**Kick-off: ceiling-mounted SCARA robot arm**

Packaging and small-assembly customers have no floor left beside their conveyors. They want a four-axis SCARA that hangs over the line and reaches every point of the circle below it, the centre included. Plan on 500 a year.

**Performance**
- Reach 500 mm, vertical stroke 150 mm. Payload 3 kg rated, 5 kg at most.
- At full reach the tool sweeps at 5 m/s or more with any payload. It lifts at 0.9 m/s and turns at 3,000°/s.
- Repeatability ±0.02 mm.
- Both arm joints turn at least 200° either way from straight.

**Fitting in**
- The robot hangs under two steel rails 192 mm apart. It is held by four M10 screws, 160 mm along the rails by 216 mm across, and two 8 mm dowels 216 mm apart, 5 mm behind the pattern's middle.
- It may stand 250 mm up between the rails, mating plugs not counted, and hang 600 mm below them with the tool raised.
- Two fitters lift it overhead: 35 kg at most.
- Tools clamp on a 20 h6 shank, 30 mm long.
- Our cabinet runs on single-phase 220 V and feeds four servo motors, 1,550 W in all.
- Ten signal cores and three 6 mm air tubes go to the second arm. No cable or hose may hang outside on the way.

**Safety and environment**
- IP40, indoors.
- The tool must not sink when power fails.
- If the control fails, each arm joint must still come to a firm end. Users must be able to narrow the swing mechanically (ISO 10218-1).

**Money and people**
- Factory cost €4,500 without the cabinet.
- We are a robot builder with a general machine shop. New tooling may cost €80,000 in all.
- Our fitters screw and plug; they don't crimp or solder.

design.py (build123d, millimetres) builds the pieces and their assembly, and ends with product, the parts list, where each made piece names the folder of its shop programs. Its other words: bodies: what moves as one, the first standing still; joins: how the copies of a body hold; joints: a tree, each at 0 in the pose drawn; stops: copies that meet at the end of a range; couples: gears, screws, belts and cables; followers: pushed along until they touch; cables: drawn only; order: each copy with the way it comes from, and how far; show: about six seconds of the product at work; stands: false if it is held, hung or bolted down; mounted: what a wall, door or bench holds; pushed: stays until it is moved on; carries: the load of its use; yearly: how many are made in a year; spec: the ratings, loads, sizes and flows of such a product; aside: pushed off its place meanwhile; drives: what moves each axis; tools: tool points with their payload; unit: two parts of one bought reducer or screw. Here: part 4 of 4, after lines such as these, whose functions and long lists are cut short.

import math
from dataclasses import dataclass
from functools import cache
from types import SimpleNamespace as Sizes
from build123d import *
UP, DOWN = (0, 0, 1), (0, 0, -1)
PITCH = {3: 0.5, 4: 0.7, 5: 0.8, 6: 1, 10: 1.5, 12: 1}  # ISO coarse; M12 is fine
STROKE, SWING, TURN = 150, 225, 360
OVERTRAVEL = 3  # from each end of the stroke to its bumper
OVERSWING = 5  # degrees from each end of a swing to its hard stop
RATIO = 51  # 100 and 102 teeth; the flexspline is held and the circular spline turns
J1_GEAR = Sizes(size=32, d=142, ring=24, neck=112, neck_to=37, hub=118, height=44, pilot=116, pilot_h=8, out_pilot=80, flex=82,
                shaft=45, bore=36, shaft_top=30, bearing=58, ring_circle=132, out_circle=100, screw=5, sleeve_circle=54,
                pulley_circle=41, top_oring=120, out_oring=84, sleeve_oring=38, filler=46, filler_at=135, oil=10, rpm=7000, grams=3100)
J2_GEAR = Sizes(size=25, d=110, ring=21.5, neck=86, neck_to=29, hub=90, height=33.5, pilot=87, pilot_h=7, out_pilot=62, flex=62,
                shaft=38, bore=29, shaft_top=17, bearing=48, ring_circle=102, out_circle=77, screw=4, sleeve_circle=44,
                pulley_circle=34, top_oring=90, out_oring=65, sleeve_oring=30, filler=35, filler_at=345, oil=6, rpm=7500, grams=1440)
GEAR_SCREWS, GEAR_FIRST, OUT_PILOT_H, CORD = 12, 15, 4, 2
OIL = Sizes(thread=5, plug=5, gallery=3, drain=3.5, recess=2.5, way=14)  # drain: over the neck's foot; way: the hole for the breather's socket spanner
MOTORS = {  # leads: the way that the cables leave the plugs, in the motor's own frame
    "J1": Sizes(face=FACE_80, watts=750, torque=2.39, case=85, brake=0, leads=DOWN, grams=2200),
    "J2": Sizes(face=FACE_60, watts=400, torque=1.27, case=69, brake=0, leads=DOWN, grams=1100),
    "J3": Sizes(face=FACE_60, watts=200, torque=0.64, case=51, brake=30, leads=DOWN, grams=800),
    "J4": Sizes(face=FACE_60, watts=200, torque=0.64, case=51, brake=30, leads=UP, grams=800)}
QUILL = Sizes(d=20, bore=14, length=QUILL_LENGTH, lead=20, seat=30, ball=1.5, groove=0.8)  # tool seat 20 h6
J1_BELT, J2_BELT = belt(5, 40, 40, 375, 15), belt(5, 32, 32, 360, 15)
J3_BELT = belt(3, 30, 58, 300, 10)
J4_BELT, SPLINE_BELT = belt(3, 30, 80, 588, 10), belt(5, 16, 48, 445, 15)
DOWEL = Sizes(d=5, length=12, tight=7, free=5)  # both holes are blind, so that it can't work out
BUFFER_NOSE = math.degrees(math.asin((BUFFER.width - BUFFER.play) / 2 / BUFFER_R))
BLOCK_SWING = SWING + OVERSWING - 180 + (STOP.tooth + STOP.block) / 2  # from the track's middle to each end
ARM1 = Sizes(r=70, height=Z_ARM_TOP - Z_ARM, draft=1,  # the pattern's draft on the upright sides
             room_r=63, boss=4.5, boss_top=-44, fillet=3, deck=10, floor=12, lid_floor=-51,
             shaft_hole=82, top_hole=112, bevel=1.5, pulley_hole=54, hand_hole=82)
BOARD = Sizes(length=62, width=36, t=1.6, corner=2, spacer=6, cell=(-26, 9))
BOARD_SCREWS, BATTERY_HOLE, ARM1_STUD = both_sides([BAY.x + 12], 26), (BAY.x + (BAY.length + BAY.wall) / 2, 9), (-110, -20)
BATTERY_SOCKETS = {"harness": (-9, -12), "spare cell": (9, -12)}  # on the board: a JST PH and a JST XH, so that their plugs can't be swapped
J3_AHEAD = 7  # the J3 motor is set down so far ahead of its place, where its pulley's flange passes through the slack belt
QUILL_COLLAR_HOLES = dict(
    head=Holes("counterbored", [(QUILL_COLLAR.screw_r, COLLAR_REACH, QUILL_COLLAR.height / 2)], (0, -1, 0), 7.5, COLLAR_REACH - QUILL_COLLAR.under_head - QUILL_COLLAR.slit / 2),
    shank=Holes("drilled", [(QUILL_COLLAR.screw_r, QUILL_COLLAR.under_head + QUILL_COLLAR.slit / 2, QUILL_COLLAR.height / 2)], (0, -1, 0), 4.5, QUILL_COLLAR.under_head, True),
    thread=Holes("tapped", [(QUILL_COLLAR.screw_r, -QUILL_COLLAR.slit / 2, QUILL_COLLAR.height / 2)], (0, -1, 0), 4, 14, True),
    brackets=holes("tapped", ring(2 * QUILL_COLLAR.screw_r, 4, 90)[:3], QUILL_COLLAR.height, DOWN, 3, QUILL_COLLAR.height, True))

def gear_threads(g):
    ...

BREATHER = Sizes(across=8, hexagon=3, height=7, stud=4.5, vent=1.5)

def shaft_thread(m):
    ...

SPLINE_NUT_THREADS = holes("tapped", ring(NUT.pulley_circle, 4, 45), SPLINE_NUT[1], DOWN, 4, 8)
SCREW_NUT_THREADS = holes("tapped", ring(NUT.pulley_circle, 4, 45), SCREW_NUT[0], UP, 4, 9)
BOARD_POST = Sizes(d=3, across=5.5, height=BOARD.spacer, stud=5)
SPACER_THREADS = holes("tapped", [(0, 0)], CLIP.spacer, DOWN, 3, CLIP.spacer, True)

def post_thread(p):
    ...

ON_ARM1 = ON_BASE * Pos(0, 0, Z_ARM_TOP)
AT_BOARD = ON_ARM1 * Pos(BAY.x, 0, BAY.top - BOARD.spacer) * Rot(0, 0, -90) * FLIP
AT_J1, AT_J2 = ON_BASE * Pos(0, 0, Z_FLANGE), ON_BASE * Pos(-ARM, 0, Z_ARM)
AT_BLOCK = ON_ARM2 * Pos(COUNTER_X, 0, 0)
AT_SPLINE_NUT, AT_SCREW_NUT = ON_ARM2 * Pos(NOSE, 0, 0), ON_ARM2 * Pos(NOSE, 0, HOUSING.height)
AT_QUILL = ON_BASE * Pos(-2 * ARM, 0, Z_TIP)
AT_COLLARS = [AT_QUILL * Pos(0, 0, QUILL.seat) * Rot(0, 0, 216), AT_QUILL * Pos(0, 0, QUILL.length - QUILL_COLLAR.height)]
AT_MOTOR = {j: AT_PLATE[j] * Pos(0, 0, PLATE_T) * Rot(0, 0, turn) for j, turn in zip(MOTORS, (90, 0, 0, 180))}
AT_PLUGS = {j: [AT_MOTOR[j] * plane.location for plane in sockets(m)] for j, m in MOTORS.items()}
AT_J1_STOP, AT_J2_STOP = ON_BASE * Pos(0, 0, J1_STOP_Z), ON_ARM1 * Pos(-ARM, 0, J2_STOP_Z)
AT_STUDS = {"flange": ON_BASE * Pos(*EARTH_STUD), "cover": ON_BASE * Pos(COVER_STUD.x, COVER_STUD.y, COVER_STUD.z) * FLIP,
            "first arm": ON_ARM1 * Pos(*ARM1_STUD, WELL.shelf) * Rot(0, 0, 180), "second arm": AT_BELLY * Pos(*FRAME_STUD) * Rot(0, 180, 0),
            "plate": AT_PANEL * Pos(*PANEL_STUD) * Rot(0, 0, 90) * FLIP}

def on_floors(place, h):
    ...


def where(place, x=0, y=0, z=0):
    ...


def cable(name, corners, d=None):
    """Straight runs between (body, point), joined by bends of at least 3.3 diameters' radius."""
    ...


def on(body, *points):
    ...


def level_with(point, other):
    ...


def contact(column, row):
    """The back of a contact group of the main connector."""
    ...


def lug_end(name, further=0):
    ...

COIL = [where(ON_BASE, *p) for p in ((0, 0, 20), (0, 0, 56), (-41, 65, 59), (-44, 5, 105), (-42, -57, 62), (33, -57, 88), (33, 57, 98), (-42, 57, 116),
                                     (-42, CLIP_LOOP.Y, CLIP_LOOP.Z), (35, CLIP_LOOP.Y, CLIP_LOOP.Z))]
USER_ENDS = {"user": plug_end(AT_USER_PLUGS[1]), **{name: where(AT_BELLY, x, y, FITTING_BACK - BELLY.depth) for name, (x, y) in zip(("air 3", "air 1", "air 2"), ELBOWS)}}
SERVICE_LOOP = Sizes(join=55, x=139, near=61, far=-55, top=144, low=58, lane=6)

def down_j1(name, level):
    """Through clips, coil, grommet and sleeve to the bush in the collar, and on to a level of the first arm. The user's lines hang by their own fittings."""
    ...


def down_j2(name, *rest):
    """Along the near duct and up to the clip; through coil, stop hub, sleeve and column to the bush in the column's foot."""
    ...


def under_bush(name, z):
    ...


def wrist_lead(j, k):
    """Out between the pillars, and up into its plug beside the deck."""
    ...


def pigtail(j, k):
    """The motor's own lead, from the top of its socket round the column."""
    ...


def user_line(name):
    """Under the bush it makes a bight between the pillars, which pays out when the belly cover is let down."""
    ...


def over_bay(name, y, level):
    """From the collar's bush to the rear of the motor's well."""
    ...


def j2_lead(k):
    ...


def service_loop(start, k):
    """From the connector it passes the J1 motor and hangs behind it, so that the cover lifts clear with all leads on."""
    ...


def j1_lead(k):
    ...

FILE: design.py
def battery_lead():
    """Along the arm's floor, down through the notch in the bay's wall, and up to the board."""
    end, level = where(AT_BOARD, *BATTERY_SOCKETS["harness"], BOARD.t + 6), ARM1.lid_floor + 6
    return cable("battery", [*down_j1("battery", level), *on("first arm", where(ON_ARM1, BATTERY_HOLE[0] + 11, BATTERY_HOLE[1], level), where(ON_ARM1, *BATTERY_HOLE, level - 9), end + Vector(0, 0, -8), end)], 2)


def earth_leads():
    """One wire from the connector's earth terminal to each piece that can be touched."""
    flange, cover, plate = (contact(-3, row) for row in (2, 0, -1))
    loop, turn, lug = service_loop(flange, 0), lug_end("flange", 25), lug_end("first arm")
    forward = Vector(loop[-1].X, SERVICE_LOOP.near, loop[-1].Z)
    return [cable("earth", on("base", *loop, forward, Vector(turn.X, forward.Y, forward.Z), turn, lug_end("flange"))),
            cable("earth", on("base", cover, level_with(cover, COIL[5]), lug_end("cover", 30) + Vector(0, 12, 45), lug_end("cover", 30), lug_end("cover"))),
            cable("earth", on("base", plate, plate + Vector(0, 0, -18), lug_end("plate", 12) + Vector(0, 0, -21), lug_end("plate", 12), lug_end("plate"))),
            cable("earth", [*over_bay("first arm earth", lug.Y, (lug - ON_ARM1.position).Z), *on("first arm", lug)]),
            down_j2("second arm earth", level_with(under_bush("second arm earth", 0), lug_end("second arm")), lug_end("second arm"))]


# ---------------------------------------------------------------- the product's lists

def n(name, *numbers):
    """Copies of a piece: n("Pin", 3) are the first three, n("Pin", 2, 4) the second to the fourth, n("Pin") the first."""
    first, last = (1, *numbers, 1)[:2] if len(numbers) < 2 else numbers
    return [f"{name}-{k}" for k in range(first, last + 1)]


def one(*names):
    return [name if name[-1].isdigit() and "-" in name[-3:] else f"{name}-1" for name in names]


def made(folder, material, finish, **more):
    return {"folder": folder, "material": material, "finish": finish, **more}


def threads(*groups):
    return [{"male": False, "d": h.d, "pitch": PITCH[h.d], "from": list(p), "to": list(Vector(p) + Vector(h.along) * h.depth)} for h in groups for p in h.at]


def male(d, pitch, length):
    return [{"male": True, "d": d, "pitch": pitch, "from": [0, 0, 0], "to": [0, 0, -length]}]


def bought(name, material, finish, grams, **more):
    return {"bought": name, "material": material, "finish": finish, "grams": round(grams, 1), **more}


def reducer_pieces(j, g):
    name = f"hollow-shaft strain wave reducer, size {g.size}, 50:1, with crossed roller output bearing, for {g.oil} ml of oil, with FKM seals, filler and drain ports, input {g.rpm} rpm at most"
    t = gear_threads(g)
    parts = {"reducer housing": (0.38, {"threads": threads(t["ring"], t["filler"])}), "crossed rollers": (0.03, {}), "flexspline": (0.035, {}),
             "circular spline": (0.355, {"threads": threads(t["output"], t["sleeve"], t["drain"])}), "wave generator": (0.13, {"threads": threads(t["pulley"])}),
             "wave bearing": (0.03, {}), "input bearing": (0.015, {})}
    return {**{f"{j} {part}": bought(name, "steel", DARK_STEEL if share > 0.3 else "steel", g.grams * share, **more) for part, (share, more) in parts.items()},
            f"{j} input seal": bought(name, "rubber FKM", "black rubber", g.grams * 0.003), f"{j} output seal": bought(name, "rubber FKM", "black rubber", g.grams * 0.004),
            **{f"{j} {face} O-ring": {"bought": f"ORING {bore}x{CORD}"} for face, bore in (("housing", g.top_oring), ("output", g.out_oring), ("sleeve", g.sleeve_oring))}}


def motor_pieces(j, m):
    name = f"AC servo motor 220 V {m.watts} W, {m.torque} N m, 7000 rpm at most, 23-bit multi-turn encoder" + (", 24 V spring-applied brake" if m.brake else "")
    brake = {f"{j} brake": bought(name, "steel", "blackened steel", 290), f"{j} brake disc": bought(name, "steel", "steel", 30)} if m.brake else {}
    return {f"{j} motor case": bought(name, "aluminium", "#26282b paint", 0.27 * m.grams), f"{j} stator": bought(name, "steel", "copper", 0.42 * m.grams),
            f"{j} rotor": bought(name, "steel", "steel", 0.25 * m.grams, threads=threads(shaft_thread(m))),
            f"{j} encoder": bought(name, "PBT-GF30", "#1c1c1e plastic", 0.06 * m.grams), **brake}


def reducer(j):
    return [*one(*(f"{j} {part}" for part in ("reducer housing", "crossed rollers", "flexspline", "circular spline", "wave generator", "wave bearing", "output seal"))), *n(f"{j} input bearing", 2), *n(f"{j} input seal", 2)]


def reducer_fixed(j):
    return [*one(*(f"{j} {part}" for part in ("reducer housing", "crossed rollers", "flexspline", "input seal", "output seal", "input bearing", "housing O-ring"))),
            f"Breather-{j[1]}", *n(f"{j} housing screw", GEAR_SCREWS)]


def reducer_output(j):
    return [*one(f"{j} circular spline", f"{j} input bearing-2", f"{j} input seal-2", f"{j} output O-ring", f"{j} sleeve O-ring", f"{j} cable sleeve", f"{j} stop hub"),
            f"Drain plug-{j[1]}", *n(f"{j} sleeve screw", 3), *n(f"{j} output screw", GEAR_SCREWS)]


def reducer_input(j):
    return [*one(f"{j} wave generator", f"{j} wave bearing", f"{j} input pulley"), *n(f"{j} pulley screw", 6)]


def tensioner(k):
    return Sizes(block=n("Tension block", k, k), screws=n("Tension block screw", 2 * k - 1, 2 * k), pull=one("J2 tension screw" if k == 2 else f"Tension screw-{max(k - 1, 1)}"))


def drive(j):
    """The copies that make up a motor with its plate and pulley."""
    k = int(j[1])
    small, braked = (4 * k - 7, 4 * k - 4), bool(MOTORS[j].brake)
    d = Sizes(fixed=one(f"{j} motor case", f"{j} stator", f"{j} encoder") + one(f"{j} brake") * braked, turning=one(f"{j} rotor") + one(f"{j} brake disc") * braked,
              plugs=n("Power plug", k, k) + n("Encoder plug", k, k), washer=n("Shaft washer", k, k), screw=n("Shaft screw", k, k), tensioner=tensioner(k),
              plate=n("Motor plate", k - 1, k - 1), motor_screws=n("Motor screw", *small), slot_washers=n("Slot washer", *small), slot_screws=n("Slot screw", 4),
              pulley=one(f"{j} motor pulley"), flanges=n("J1 pulley flange", 2) * (j == "J1"))
    if j == "J1":
        d.plate, d.motor_screws, d.slot_washers, d.slot_screws = one("J1 motor plate"), n("J1 motor screw", 4), n("J1 slot washer", 4), n("J1 slot screw", 4)
    if k > 2:
        d.pulley, d.flanges = n("Wrist motor pulley", k - 2, k - 2), n("Wrist pulley flange", 2 * k - 5, 2 * k - 4)
        d.slot_screws = n("J3 slot screw", 4) if j == "J3" else n("Slot screw", 5, 8)
    d.still = d.fixed + d.plugs + d.plate + d.motor_screws + d.slot_washers + d.slot_screws + d.tensioner.block + d.tensioner.screws + d.tensioner.pull
    d.rotor = d.turning + d.pulley + d.flanges + d.washer + d.screw
    return d


def put(copies, way=None, travel=40):
    return {"put": copies if isinstance(copies, list) else one(copies) if copies[0] != "@" else [copies], **({"from": list(way), "travel": travel} if way else {})}


def loop_on(name):
    """An endless belt is flexed over its pulley's flange, and the dust ring is opened at its slit; neither has a straight way in."""
    return {"put": one(name), "in_place": "opened"}


def block_steps(t):
    return [put(t.block, UP), put(t.screws, UP)]


def tension_steps(t, back=26, way=UP):
    return [{"put": t.pull, "path": [[back, 0, 0], list(Vector(way) * 70)]}]


def earth_steps(name, way, travel=15):
    k = list(AT_STUDS).index(name) + 1
    return [put(copies, way, travel) for copies in (n("Earth washer", k, k), n("Earth lug", k, k), one("Plate earth screw") if name == "plate" else n("Earth screw", k, k))]


def earth_stud(name):
    return [step["put"][0] for step in earth_steps(name, UP)]


def flanged(j, pulley, flanges):
    return {"group": f"{j} flanged pulley", "steps": [put(pulley), put(flanges[:1], DOWN, 10), put(flanges[1:], UP, 20)]}


def motor_steps(j, *with_belt, ahead=0):
    """The motor gets its plate, pulley and plugs on the bench, and is then set on its slots; a belt that it brings slides over the driven pulley.

    ahead: it comes down so far toward the driven pulley, into a belt that lies there already, and is then drawn back."""
    d, side = DRIVES[j], AT_PLUGS[j][0].z_axis.direction
    set_down = {"put": [f"@{j} motor"], "path": [[-ahead, 0, 0], [0, 0, 80]]} if ahead else put(f"@{j} motor", UP, 80)
    return [*([flanged(j, d.pulley, d.flanges)] if d.flanges else []),
            {"group": f"{j} motor", "steps": [put(d.fixed + d.turning), put(d.plate, DOWN), put(d.motor_screws, UP, 120), put(f"@{j} flanged pulley" if d.flanges else d.pulley, DOWN),
                                              put(d.washer, DOWN), put(d.screw, DOWN), put(d.plugs, [round(v) for v in side], 10), *map(loop_on, with_belt)]},
            *block_steps(d.tensioner), set_down, put(d.slot_washers, UP), put(d.slot_screws, UP)]


def reducer_steps(j, pulley):
    """The reducer gets its oil once it hangs upright, and the breather then closes the filler."""
    return [{"group": f"{j} reducer", "steps": [put(reducer(j)), put(f"Drain plug-{j[1]}", (0, 1, 0), 10), put(f"{j} housing O-ring", UP), put(f"{j} output O-ring", DOWN),
                                                put(f"{j} sleeve O-ring", DOWN), put(f"{j} cable sleeve", DOWN, 110), put(n(f"{j} sleeve screw", 3), DOWN)]},
            put(f"@{j} reducer", DOWN, 80), put(n(f"{j} housing screw", GEAR_SCREWS), UP, 70), put(f"Breather-{j[1]}", UP, 70), put(pulley, UP, 60), put(n(f"{j} pulley screw", 6), UP, 60)]


def stop_buffers(j):
    return n("Stop buffer", 2 * int(j[1]) - 1, 2 * int(j[1]))


def stop_steps(j, screws):
    """The hub centres the housing, which is only then screwed down. Hub and block run dry, on a film of MoS2."""
    return [{"group": f"{j} stop housing", "steps": [put(f"{j} stop housing"), put(stop_buffers(j), UP, 15)]}, put(f"@{j} stop housing", UP, 50),
            put(f"{j} stop hub", UP), put(n(f"{j} stop screw, thread lock", screws), UP), put(f"{j} stop block", UP)]


def hinge(name, on, moves, place, **more):
    return {"name": name, "type": "hinge", "on": on, "moves": moves, "at": list(place.position), "axis": list(UP), **more}


def collar_steps(k, way, *between):
    screw = on_floors(AT_COLLARS[k - 1], QUILL_COLLAR_HOLES["head"])[0]
    return [put(n("Quill collar", k, k), way, 50), *between, put(n("Quill collar screw", k, k), screw.z_axis.direction, 30)]


DRIVES = {j: drive(j) for j in MOTORS}
ALU, STEEL = "aluminium 6061-T6", "mild steel S235"
WHITE, SHELL = "#f1efe8 paint", "#f1efe8 plastic"
DARK_STEEL, GROUND_STEEL = "#5d5a54 paint", "#77736b paint"
BALL_SCREW = f"rotary ball screw spline {QUILL.d} x {QUILL.lead}, grade C5, hollow shaft, hardened and ground"
HAN_NAME = "heavy-duty connector, size 10B, bulkhead housing with two levers and 42-pole insert, 250 V 10 A"

# Cap screws are class 12.9. Screws in metal are set with medium thread locker, which also seals the drain plugs and the sleeves' screws.
# Two kinds go in dry: the earth screws, and those of hood, arm cover and belly cover, which have a nylon patch (DIN 267-28), since the liquid cracks their plastic.
SCREWS = {
    "ISO4762": {"Connector screw": "M4x8", "Earth screw": "M4x8", "Plate earth screw": "M4x6", "J1 housing screw": "M5x25", "J1 pulley screw": "M3x25", "Stand screw": "M5x30",
                "J1 slot screw": "M5x16", "J1 motor screw": "M5x14", "J1 output screw": "M5x20", "Collar screw": "M6x25", "J2 housing screw": "M4x20", "J2 pulley screw": "M3x25",
                "J2 output screw": "M4x20", "Column top screw": "M4x14", "Column foot screw": "M6x25", "Pillar screw": "M6x80", "Nut housing screw": "M5x50",
                "Quill collar screw": "M4x14", "Motor screw": "M4x12", "Slot screw": "M4x14", "Tension block screw": "M3x16", "Tension screw": "M3x20",
                "J1 stop screw, thread lock": "M5x30", "J2 stop screw, thread lock": "M5x14"},
    "ISO4017": {"J3 slot screw": "M4x14", "J2 tension screw": "M3x20"}, "ISO4026": {"Drain plug": f"M{OIL.thread}x{OIL.plug}"},
    "ISO7380": {"Socket screw": "M3x6", "Board screw": "M3x5", "Clip screw": "M3x8", "Nut ring screw": "M4x12", "Stop cap screw": "M4x20", "Shaft screw": "M5x12",
                "Bridge screw": "M4x8", "Tray screw": "M3x8", "Wrist socket screw": "M3x8", "J1 sleeve screw": "M3x8", "J2 sleeve screw": "M3x8"},
    "ISO10642": {"Base cover screw": "M3x8", "Connector plate screw": "M3x8", "Spacer screw": "M3x10", "Lid screw": "M3x8",
                 "Hood screw": "M3x10", "Arm cover screw": "M3x8", "Belly screw": "M3x35", "Screw pulley screw": "M4x10", "Spline pulley screw": "M4x10"},
    "ISO7089": {"J1 slot washer": "M5", "Slot washer": "M4"}, "ISO4035": {"Elbow nut": "M10x1"}, "TAPPING": {"Belly socket screw": "2.9x9.5"},
    "ISO2338": {f"{name} dowel": f"{DOWEL.d}x{DOWEL.length}" for name in ("Collar", "Column", "Nut housing")}, "BEARING": {"Bearing outer ring": "6201", "Bearing inner ring": "6201"}}
COVER_RAISED = {"Second arm cover-1": [0, 0, 70]}

product = {
    "name": "Ceiling-hung SCARA robot, 500 mm reach",
    "yearly": 500,
    "pieces": {
        "Base flange": made("base_flange", ALU, WHITE),
        "Base cover": made("base_cover", "aluminium A356", WHITE),
        "Connector plate": made("connector_plate", STEEL, "#c9c8c3 paint"),
        "Battery board": made("battery_board", "FR4", "green plastic"),
        "J1 motor stand": made("motor_stand", ALU, "aluminium"),
        "J1 motor plate": made("motor_plate_80", STEEL, "zinc steel"),
        "Motor plate": made("motor_plate_60", STEEL, "zinc steel"),
        "Tension block": made("tension_block", ALU, "aluminium"),
        "J1 motor pulley": made("j1_motor_pulley", ALU, "aluminium"),
        "J2 motor pulley": made("j2_motor_pulley", ALU, "aluminium"),
        "Wrist motor pulley": made("wrist_motor_pulley", ALU, "aluminium"),
        "J1 pulley flange": made("j1_pulley_flange", ALU, "aluminium"),
        "J2 pulley flange": made("j2_pulley_flange", ALU, "aluminium"),
        "Wrist pulley flange": made("wrist_pulley_flange", ALU, "aluminium"),
        "Pinion flange": made("pinion_flange", "aluminium 7075-T6", "aluminium"),
        "J1 input pulley": made("j1_input_pulley", ALU, "aluminium"),
        "J2 input pulley": made("j2_input_pulley", ALU, "aluminium"),
        "Shaft washer": made("shaft_washer", "steel C45", "zinc steel"),
        "J1 cable sleeve": made("j1_cable_sleeve", "alloy steel 42CrMo4", "steel"),
        "J2 cable sleeve": made("j2_cable_sleeve", "alloy steel 42CrMo4", "steel"),
        "Harness bridge": made("harness_bridge", STEEL, "zinc steel"),
        "J1 collar": made("j1_collar", ALU, "#c4c3be paint"),
        "First arm": made("first_arm", "aluminium A356", WHITE),
        "First arm lid": made("arm_lid", "aluminium 5052-H32", WHITE),
        "Motor hood": made("motor_hood", "ABS V0", SHELL),
        "J2 output flange": made("output_flange", ALU, "#d6d5d1 paint"),
        "Column": made("column", ALU, "#b4b4b2 paint"),
        "Harness bush": made("harness_bush", "rubber EPDM", "black rubber"),
        "Dust ring": made("dust_ring", "foam", "black rubber"),
        "Second arm frame": made("frame", ALU, WHITE),
        "Second arm cover": made("arm_cover", "ABS V0", SHELL),
        "Belly cover": made("belly_cover", "ABS V0", SHELL),
        "Nut housing": made("nut_housing", ALU, "aluminium"),
        "Screw nut pulley": made("screw_nut_pulley", ALU, "aluminium"),
        "Spline nut pulley": made("spline_nut_pulley", ALU, "aluminium"),
        "Bearing block": made("bearing_block", ALU, "aluminium"),
        "Countershaft": made("countershaft", "alloy steel 42CrMo4", "steel"),
        "Countershaft pulley": made("countershaft_pulley", ALU, "aluminium"),
        "Quill collar": made("quill_collar", "steel C45", "steel"),
        "Bumper": made("bumper", "rubber NBR", "black rubber"),
        "Stop cap": made("stop_cap", ALU, "aluminium"),
        "Collar bush": made("collar_bush", "rubber EPDM", "black rubber"),
        "Coil tray": made("coil_tray", "aluminium 5052-H32", "aluminium"),
        "J1 stop housing": made("j1_stop_housing", "aluminium 7075-T6", "aluminium"),
        "J2 stop housing": made("j2_stop_housing", "aluminium 7075-T6", "aluminium"),
        "J1 stop hub": made("j1_stop_hub", "alloy steel 42CrMo4", "steel"),
        "J2 stop hub": made("j2_stop_hub", "alloy steel 42CrMo4", "steel"),
        "J1 stop block": made("j1_stop_block", "alloy steel 42CrMo4", "steel"),
        "J2 stop block": made("j2_stop_block", "alloy steel 42CrMo4", "steel"),
        "Stop buffer": made("stop_buffer", "rubber NBR", "black rubber"),
        **reducer_pieces("J1", J1_GEAR), **reducer_pieces("J2", J2_GEAR),
        **{name: piece for j, m in MOTORS.items() for name, piece in motor_pieces(j, m).items()},
        **{name: bought(b.name, "rubber CR", "black rubber", grams) for name, b, grams in (
            ("J1 belt", J1_BELT, 22), ("J2 belt", J2_BELT, 21), ("J3 belt", J3_BELT, 7), ("J4 first belt", J4_BELT, 13), ("J4 second belt", SPLINE_BELT, 26))},
        "Quill": bought(BALL_SCREW, "steel", GROUND_STEEL, 390),
        "Screw nut": bought(BALL_SCREW, "steel", "steel", 320, threads=threads(SCREW_NUT_THREADS)),
        "Screw nut ring": bought(BALL_SCREW, "steel", DARK_STEEL, 230),
        "Spline nut": bought(BALL_SCREW, "steel", GROUND_STEEL, 360, threads=threads(SPLINE_NUT_THREADS)),
        "Spline nut ring": bought(BALL_SCREW, "steel", DARK_STEEL, 230),
        "Main connector": bought(HAN_NAME, "aluminium", "#6f6e78 paint", 95),
        "Connector lever": bought(HAN_NAME, "PC", "#7b7a86 plastic", 10),
        "Connector insert": bought(HAN_NAME, "PC", "#3a3a40 plastic", 60),
        "User socket": bought("WS16 ten-pole flange socket, feed-through, 5 A", "zinc", "chrome", 18),
        "User plug": bought("ten-pole plug, square code, 5 A", "PA6", "#55575c plastic", 4),
        "Wrist socket": bought("twin socket for a motor's power and encoder pigtails, one D-coded and one oblong-coded seat, 250 V 5 A", "PA6", "black plastic", 10),
        "Wrist plug": bought("latching six-pole motor plug, D code, 250 V 5 A", "PA6", "#d9691e plastic", 4),
        "Wrist encoder plug": bought("latching seven-pole signal plug, oblong code, 30 V 1 A", "PA6", "#2e7d4f plastic", 4),
        "Air inlet": bought("push-in bulkhead union for 6 mm tube, M12 x 1", "brass", "brass", 24, threads=male(12, 1, 6)),
        "Air elbow": bought("push-in bulkhead elbow for 6 mm tube, M10 x 1", "brass", "brass", 20, threads=male(10, 1, 9)),
        "Power plug": bought("motor plug, D code, three phases, earth and brake pair, 250 V 15 A", "PA6", "#d9691e plastic", 8),
        "Encoder plug": bought("encoder plug, oblong code, seven poles", "PA6", "#2e7d4f plastic", 8),
        "Earth lug": bought("crimp ring terminal M4, 1.5 mm2", "copper", "brass", 1),
        "Earth washer": bought("serrated lock washer DIN 6798 A 4.3", "spring steel", "zinc steel", 0.2),
        "Grommet": bought("open grommet 31 x 36 x 2", "rubber EPDM", "black rubber", 4),
        "Cable clip": bought("P-clip 18 for M3", "PA6", "black plastic", 2),
        "Coil clip": bought("P-clip 22 for M3", "PA6", "black plastic", 3),
        "Breather": bought("breather plug M5 with filter", "brass", "brass", 2, threads=male(OIL.thread, PITCH[OIL.thread], BREATHER.stud)),
        "Board spacer": bought("hexagon spacer M3 x 6, male and female", "brass", "brass", 1, threads=threads(post_thread(BOARD_POST)) + male(3, PITCH[3], BOARD_POST.stud)),
        "Clip spacer": bought("hexagon spacer M3 x 25, tapped through", "brass", "brass", 4, threads=threads(SPACER_THREADS)),
        "Circlip": bought("circlip DIN 472 32 x 1.2", "spring steel", "blackened steel", 2, flexible=True),
        "Snap ring": bought("round wire snap ring DIN 7993 A 20", "spring steel", "blackened steel", 1.5, flexible=True),
        "Countershaft key": bought("parallel key DIN 6885 A 4 x 4 x 10", "steel", "steel", 1),
        **{name: {"bought": f"{standard} {size}"} for standard, sizes in SCREWS.items() for name, size in sizes.items()},
    },
    "bodies": {
        "base": one("Base flange"),
        "first arm": [*reducer_output("J1"), *reducer_fixed("J2"), *DRIVES["J2"].still, *n("Collar screw", 6), *n("Lid screw", 7), *n("Hood screw", 4), *earth_stud("first arm"),
                      *one("J1 collar", "Collar dowel", "Collar bush", "First arm", "First arm lid", "Motor hood", "J2 belt", "Coil tray", "Coil clip", "J2 stop housing", "Battery board"),
                      *n("Board spacer", 2), *n("Board screw", 2), *n("J2 stop screw, thread lock", 3), *stop_buffers("J2"), *n("Tray screw", 3)],
        "second arm": [*reducer_output("J2"), *DRIVES["J3"].still, *DRIVES["J4"].still, *n("Column top screw", 12), *n("Column foot screw", 2), *n("Pillar screw", 4),
                       *one("J2 output flange", "Column", "Harness bush", "Dust ring", "Column dowel", "Column dowel-2", "Second arm frame", "Second arm cover", "Belly cover",
                            "User socket-2", "User plug-2", "Nut housing", "Screw nut ring", "Stop cap", "Bumper-2", "Spline nut ring", "Bearing block", "Circlip",
                            "J3 belt", "J4 first belt", "J4 second belt", "Tension block-5", "Tension screw-4"),
                       *n("Arm cover screw", 6), *n("Belly screw", 6), *n("Air elbow", 3), *n("Elbow nut", 3), *n("Belly socket screw", 4), *earth_stud("second arm"),
                       *n("Nut housing screw", 6), *n("Nut housing dowel", 2), *n("Nut ring screw", 6), *n("Stop cap screw", 6), *n("Wrist socket", 2), *n("Wrist socket screw", 4),
                       *n("Wrist plug", 2), *n("Wrist encoder plug", 2), *n("Bearing outer ring", 2), *n("Slot washer", 13, 16), *n("Slot screw", 9, 12), *n("Tension block screw", 9, 10)],
        "spline nut": [*one("Spline nut", "Spline nut pulley"), *n("Spline pulley screw", 4)],
        "quill": [*one("Quill", "Bumper", "Snap ring"), *n("Quill collar", 2), *n("Quill collar screw", 2)],
        "screw nut": [*one("Screw nut", "Screw nut pulley"), *n("Screw pulley screw", 4)],
        "countershaft": [*one("Countershaft", "Countershaft key", "Countershaft pulley", "Shaft washer-5", "Shaft screw-5"), *n("Pinion flange", 2), *n("Bearing inner ring", 2)],
        "J1 input": reducer_input("J1"), "J2 input": reducer_input("J2") + n("J2 pulley flange", 2),
        **{f"{j} rotor": d.rotor for j, d in DRIVES.items()},
        **{f"{j} stop block": one(f"{j} stop block") for j in ("J1", "J2")},
    },
    "joins": [
        *[[flange, d.pulley[0], "press"] for d in DRIVES.values() for flange in d.flanges],
        *[[flange, "J2 input pulley-1", "press"] for flange in n("J2 pulley flange", 2)],
        *[[flange, "Countershaft-1", "press"] for flange in n("Pinion flange", 2)],
        *[[inner, "Countershaft-1", "press"] for inner in n("Bearing inner ring", 2)],
        # The plugs are pushed in and latch
        *[[f"Power plug-{j[1]}", f"{j} brake-1" if m.brake else f"{j} motor case-1", "press"] for j, m in MOTORS.items()],
        *[[f"Encoder plug-{j[1]}", f"{j} encoder-1", "press"] for j in MOTORS],
        *[[f"{plug}-{k}", f"{socket}-{k}", "press"] for k in (1, 2) for plug, socket in (("Wrist plug", "Wrist socket"), ("Wrist encoder plug", "Wrist socket"), ("User plug", "User socket"))],
        *[[collar, "Quill-1", "clamp"] for collar in n("Quill collar", 2)],
        *[[dowel, "Second arm frame-1", "press"] for dowel in n("Nut housing dowel", 2)],
        *[[pressed, "J1 collar-1", "press"] for pressed in one("Collar dowel", "Collar bush")],
        *[[pressed, "Column-1", "press"] for pressed in n("Column dowel", 2) + one("Harness bush", "Dust ring")],
        ["Bumper-1", "Quill collar-1", "glue"], ["Bumper-2", "Stop cap-1", "glue"],
        *[[buffer, f"{j} stop housing-1", "glue"] for j in ("J1", "J2") for buffer in stop_buffers(j)],
    ],
    "joints": [
        # The ranges are the controller's. Those of J1 and J2 end OVERSWING short of each hard stop, that of J3 OVERTRAVEL short of each bumper. J4 winds no lead, and has no stop.
        hinge("J1", "base", "first arm", AT_J1, range=[-SWING, SWING]),
        hinge("J2", "first arm", "second arm", AT_J2, range=[-SWING, SWING]),
        hinge("J4", "second arm", "spline nut", AT_SPLINE_NUT, range=[-TURN, TURN]),
        {"name": "J3", "type": "slide", "on": "spline nut", "moves": "quill", "at": list(AT_SPLINE_NUT.position), "axis": list(UP), "range": [-STROKE, 0]},
        hinge("J1 input", "base", "J1 input", AT_J1),
        hinge("J2 input", "first arm", "J2 input", AT_J2),
        # The screw nut runs in its own ring on the second arm. Its angle is counted from the spline nut, since their difference lifts the quill
        hinge("screw nut", "spline nut", "screw nut", AT_SCREW_NUT),
        hinge("countershaft", "second arm", "countershaft", AT_BLOCK),
        *[hinge(f"{j} rotor", on, f"{j} rotor", AT_MOTOR[j]) for j, on in zip(MOTORS, ("base", "first arm", "second arm", "second arm"))],
        *[hinge(f"{j} stop block", on, f"{j} stop block", at, range=[BUFFER_NOSE - BLOCK_SWING, BLOCK_SWING - BUFFER_NOSE]) for j, on, at in (("J1", "base", AT_J1_STOP), ("J2", "first arm", AT_J2_STOP))],
    ],
    "followers": [{"joint": f"{j} stop block", "between": one(f"{j} stop block", f"{j} stop hub"), "pushed": True} for j in ("J1", "J2")],
    "stops": [{"joint": "J3", "at": OVERTRAVEL, "between": ["Bumper-1", "Spline nut-1"]}, {"joint": "J3", "at": -STROKE - OVERTRAVEL, "between": ["Quill collar-2", "Bumper-2"]},
              *[{"joint": j, "at": way * (SWING + OVERSWING - BUFFER_NOSE), "between": [f"{j} stop block-1", buffer]} for j in ("J1", "J2") for way, buffer in zip((1, -1), stop_buffers(j))]],
    "couples": [
        *[{"follows": f"{j} input", "drive": j, "ratio": RATIO, "between": one(f"{j} wave bearing", f"{j} circular spline"), "unit": True} for j in ("J1", "J2")],
        *[{"follows": f"{j} rotor", "drive": f"{j} input", "between": one(f"{j} motor pulley", f"{j} input pulley"), "belt": f"{j} belt-1"} for j in ("J1", "J2")],
        {"follows": "screw nut", "drive": "J3", "ratio": -360 / QUILL.lead, "between": one("Screw nut", "Quill"), "unit": True},
        # The J3 motor also turns with J4, to keep the quill's height; this couple holds only the lift's share
        {"follows": "J3 rotor", "drive": "screw nut", "between": one("Wrist motor pulley", "Screw nut pulley"), "belt": "J3 belt-1"},
        {"follows": "countershaft", "drive": "J4", "between": one("Countershaft", "Spline nut pulley"), "belt": "J4 second belt-1"},
        {"follows": "J4 rotor", "drive": "countershaft", "between": one("Wrist motor pulley-2", "Countershaft pulley"), "belt": "J4 first belt-1"},
    ],
    # J1 and J2: the drives hold the torque to the reducers' ratings. Top speed is 6120 rpm at the input: in oil these sizes take 7000 and 7500 (in grease only
    # 4800 and 5600), and the FKM lips rub at 14 and 12 m/s. Breathers keep the pressure off the lips. The oil is changed with the arms on: out at the drain plug
    # in the output's neck, and in by measure at the breather's port, under the base cover and the hood.
    # Their output bearings allow 580 and 258 N m of tilt, so the controller, which knows payload and quill height, scales the two speeds when both
    # joints swing through the straight pose: all of it with 1 kg raised, 75% with 3 kg lowered, 62% with 5 kg lowered.
    # J3: 30:58 onto a lead of 20, 88% efficient; with J4 also at top speed its motor turns 6930 rpm.
    # J4: 8:1. The S5M belt carries 490 N; the rated torque pulls 105 N, the brake's 1.3 N m 270 N, and the motor's own peak 400 N.
    # Both wrist motors are braked: with the screw nut alone held, 5 kg would wind the quill down its thread with 0.17 N m.
    "drives": [
        {"joint": "J1", "by": one("J1 stator", "J1 rotor"), "rated": 76, "peak": 216, "speed": 720},
        {"joint": "J2", "by": one("J2 stator", "J2 rotor"), "rated": 39, "peak": 98, "speed": 720},
        {"joint": "J3", "by": one("J3 stator", "J3 rotor"), "rated": 340, "peak": 1000, "speed": 1000, "brake": True, "with": "J4"},
        {"joint": "J4", "by": one("J4 stator", "J4 rotor"), "rated": 4, "peak": 8, "speed": 3500, "brake": True},
    ],
    "tools": [{"on": "Quill-1", "at": list(AT_QUILL.position), "payload_kg": 3}],
    # Supply. The cabinet (220 V, single phase) holds the four servo drives, the fuses, and the two-channel stop circuit. A stop is of category 1: the drives
    # brake at peak torque (J1 in 0.25 s and 90 degrees, from top speed with 3 kg), then their torque is taken off and the brakes close. If the mains fail, relays
    # in the drives short the windings. Each drive guards its motor against overload. Everything arrives at the main connector:
    #   drive 1, 220 V three-phase, 4.7 A rated, 14 A peak -> 4 x 0.75 mm2 (two contacts a phase) -> J1 power plug
    #   drive 2, 220 V three-phase, 2.8 A rated, 8.5 A peak -> 4 x 0.5 mm2 -> J2 power plug
    #   drives 3 and 4, 220 V three-phase, 1.6 A rated, 4.8 A peak -> 4 x 0.3 mm2 each -> J3 and J4 power plugs
    #   brake outputs of drives 3 and 4, 24 V 0.3 A each -> a pair in each power cable -> J3 and J4 brakes
    #   encoder ports, 5 V 0.2 A and a data pair each -> shielded 3 x 2 x 0.14 mm2 -> the four encoder plugs
    #   battery board, 3.6 V, under 1 mA -> a two-core lead up through J1 -> the third pair of each encoder cable, spliced behind the connector;
    #   the cell is changed from below, behind the first arm's lid, while a second one is plugged into the board's spare socket
    #   protective earth -> five wires of 1.5 mm2 -> a stud on bare metal each in base flange, base cover, connector plate, first arm and second arm frame;
    #   and the fourth core of each power cable -> its motor
    # The user's ten lines (0.2 mm2, 24 V 1 A) and three air tubes run from the base top to the belly.
    # The harness is one finished part of torsion-rated robot cable (360 degrees a metre), greased, in a loose braid. It is threaded upward by its loose crimp
    # contacts, which then click into the insert. Only the three clips and the two bushes grip it; grommet, hubs and sleeves guide. The hard stops keep its twist within the rating.
    # At J2 it is one bundle from the column's bush to the coil's clip. Past the clip it lies still.
    # What ends on a cover has a service loop: the J1 leads are 420 mm and more for a base cover that lifts 160, and the belly's lines pay out 95 mm.
    "cables": [
        *[lead(k) for lead in (j1_lead, j2_lead) for k in (0, 1)], *[lead(j, k) for lead in (wrist_lead, pigtail) for j in ("J3", "J4") for k in (0, 1)],
        *[user_line(name) for name in USER_ENDS], battery_lead(), *earth_leads(),
    ],
    "order": [
        put("Base flange"), *reducer_steps("J1", "J1 input pulley"),
        put("J1 motor stand", UP), put(n("Stand screw", 4), UP), *motor_steps("J1", "J1 belt"), *tension_steps(DRIVES["J1"].tensioner),
        *earth_steps("flange", UP), *stop_steps("J1", 4),
        {"group": "harness bridge", "steps": [put("Harness bridge"), put("Grommet", UP, 10)]}, put("@harness bridge", UP), put(n("Bridge screw", 2), UP),
        put("J1 collar", DOWN), put(n("J1 output screw", GEAR_SCREWS), DOWN, 70), put("Collar dowel", DOWN),
        {"group": "first arm", "steps": [
            put("First arm"), flanged("J2", one("J2 input pulley"), n("J2 pulley flange", 2)), *reducer_steps("J2", "@J2 flanged pulley"),
            # With no motor in yet, the belt goes slack through the top opening, over the input pulley's flange and into its tunnel. The motor's plain pulley then slides into it.
            loop_on("J2 belt"), *motor_steps("J2"), *tension_steps(DRIVES["J2"].tensioner, 110, DOWN), *earth_steps("first arm", UP, 30),
            *stop_steps("J2", 3), put("Coil tray", UP), put(n("Tray screw", 2, 3), UP),
            put(n("Board spacer", 2), DOWN), put("Battery board", DOWN), put(n("Board screw", 2), DOWN)]},
        put("@first arm", DOWN, 60), put(n("Collar screw", 6), DOWN, 90),
        {"group": "column", "steps": [put("Column"), put("Column dowel", DOWN), put("Column dowel-2", UP), put("J2 output flange", UP), put(n("Column top screw", 12), UP)]},
        put("@column", DOWN), put(n("J2 output screw", GEAR_SCREWS), DOWN, 30),
        # The harness is threaded now. The two slit bushes are laid round it and pushed home, and its coil is laid on the tray and clipped.
        put("Harness bush", DOWN, 20), put("Collar bush", DOWN, 70), put("Coil clip", UP), put("Tray screw", UP),
        {"group": "countershaft", "steps": [put("Countershaft"), put("Pinion flange", DOWN), put("Pinion flange-2", UP, 20)]},
        {"group": "bearing block", "steps": [
            put("Bearing block"), put(one("Bearing outer ring", "Bearing inner ring"), UP, 60), put("Circlip", UP, 50), loop_on("J4 second belt"), put("@countershaft", UP, 70),
            put(one("Bearing outer ring-2", "Bearing inner ring-2"), UP)]},
        # The screw nut never leaves the quill. The spline nut's balls are caged, so it takes the quill's tip like a linear bush.
        {"group": "lift", "steps": [
            put("Nut housing"), put(one("Screw nut ring", "Screw nut", "Quill"), UP, 150), put("Stop cap", UP, 190), put(n("Stop cap screw", 6), UP), put("Bumper-2", UP, 180),
            put("Screw nut pulley", DOWN, 130), put(n("Screw pulley screw", 4), DOWN), loop_on("J3 belt"),
            *collar_steps(2, UP, put("Snap ring", UP, 10))]},  # the collar is slid down for the ring, then drawn up over it and clamped
        {"group": "second arm", "steps": [
            put("Second arm frame"), put(one("Spline nut ring", "Spline nut"), UP, 60), put(n("Nut ring screw", 6), UP), put("Spline nut pulley", UP), put(n("Spline pulley screw", 4), UP),
            put("@bearing block", UP), put(n("Slot washer", 13, 16), UP), put(n("Slot screw", 9, 12), UP), *block_steps(tensioner(5)), *tension_steps(tensioner(5)),
            put("Countershaft key", (1, 0, 0), 10), put("Countershaft pulley", DOWN), put("Shaft washer-5", DOWN), put("Shaft screw-5", DOWN),
            *motor_steps("J4"), loop_on("J4 first belt"), *tension_steps(DRIVES["J4"].tensioner),
            put(n("Nut housing dowel", 2), UP), put("@lift", UP, 120), put(n("Nut housing screw", 6), UP, 60), put("Bumper", DOWN, 50), *collar_steps(1, DOWN),
            *motor_steps("J3", ahead=J3_AHEAD), *tension_steps(DRIVES["J3"].tensioner),
            *[step for k, side in ((1, (0, 1, 0)), (2, (0, -1, 0))) for step in (put(n("Wrist socket", k, k), side, 15), put(n("Wrist socket screw", 2 * k - 1, 2 * k), side, 15))],
            put("Second arm cover", UP, 240)]},
        # The cover lies loose while the arm is bolted on. It is raised for the four wrist plugs, and only then screwed down.
        put("@second arm", DOWN, 200), put(n("Column foot screw", 2), DOWN, 90), put(n("Pillar screw", 4), DOWN, 90),
        *[{"put": [f"Wrist plug-{k}", f"Wrist encoder plug-{k}"], "path": [[0, 0, -8], [0, way * 40, 0]], "aside": COVER_RAISED} for k, way in ((1, 1), (2, -1))],
        put(n("Arm cover screw", 3), (0, -1, 0), 15), put(n("Arm cover screw", 4, 6), (0, 1, 0), 15), loop_on("Dust ring"), *earth_steps("second arm", DOWN),
        {"group": "belly", "steps": [put("Belly cover"), put(n("Air elbow", 1), DOWN), put(n("Air elbow", 2, 3), DOWN), put(n("Elbow nut", 3), UP),
                                     put("User socket-2", DOWN), put(n("Belly socket screw", 4), DOWN), put("User plug-2", UP)]},
        # The tubes and the user plug are pushed in with the belly cover hanging on their bights.
        put("@belly", DOWN), put(n("Belly screw", 6), DOWN),
        put("First arm lid", DOWN, 10), put(n("Lid screw", 7), DOWN, 12),
        put("Motor hood", UP, 85), put(n("Hood screw", 4), UP, 15),
        {"group": "connector plate", "steps": [
            put("Connector plate"), put(n("Clip spacer", 2), DOWN), put(n("Spacer screw", 2), UP), put(n("Air inlet", 3), UP), put("User socket", UP), put(n("Socket screw", 4), UP)]},
        {"group": "base cover", "steps": [
            put("Base cover"), put("@connector plate", DOWN, 200), put(n("Connector plate screw", 4), UP),
            put([*one("Main connector", "Connector insert"), *n("Connector lever", 2)], UP), put(n("Connector screw", 4), UP, 50),
            put(n("Cable clip", 2), DOWN), put(n("Clip screw", 2), DOWN), put("User plug", DOWN), *earth_steps("plate", DOWN), *earth_steps("cover", DOWN)]},
        # The cover is wired while it is held over the motor. The service loops are tucked behind the motor as it comes down.
        put("@base cover", UP, 160), put(n("Base cover screw", 10), UP, 15),
    ],
    "show": [
        {"move": {"J1": 35, "J2": 50}, "seconds": 0.8}, {"move": {"J3": -STROKE}, "seconds": 0.5}, {"move": {"J3": 0}, "seconds": 0.5},
        {"move": {"J1": -40, "J2": 180, "J4": -140}, "seconds": 1.2}, {"move": {"J1": -150, "J2": 60, "J4": 180}, "seconds": 1.2},
        {"move": {"J3": -STROKE}, "seconds": 0.5}, {"move": {"J4": 270}, "seconds": 0.4}, {"move": {"J3": 0}, "seconds": 0.5},
        {"move": {"J1": 0, "J2": 0, "J4": 0}, "seconds": 1.2},
    ],
    "stands": False,
    "mounted": one("Base flange"),
    "carries": [{"on": ["Quill-1"], "newtons": 50}],
    "spec": {"grams": 27000, "volts": 220, "watts": 1550, "ip": 40},
}
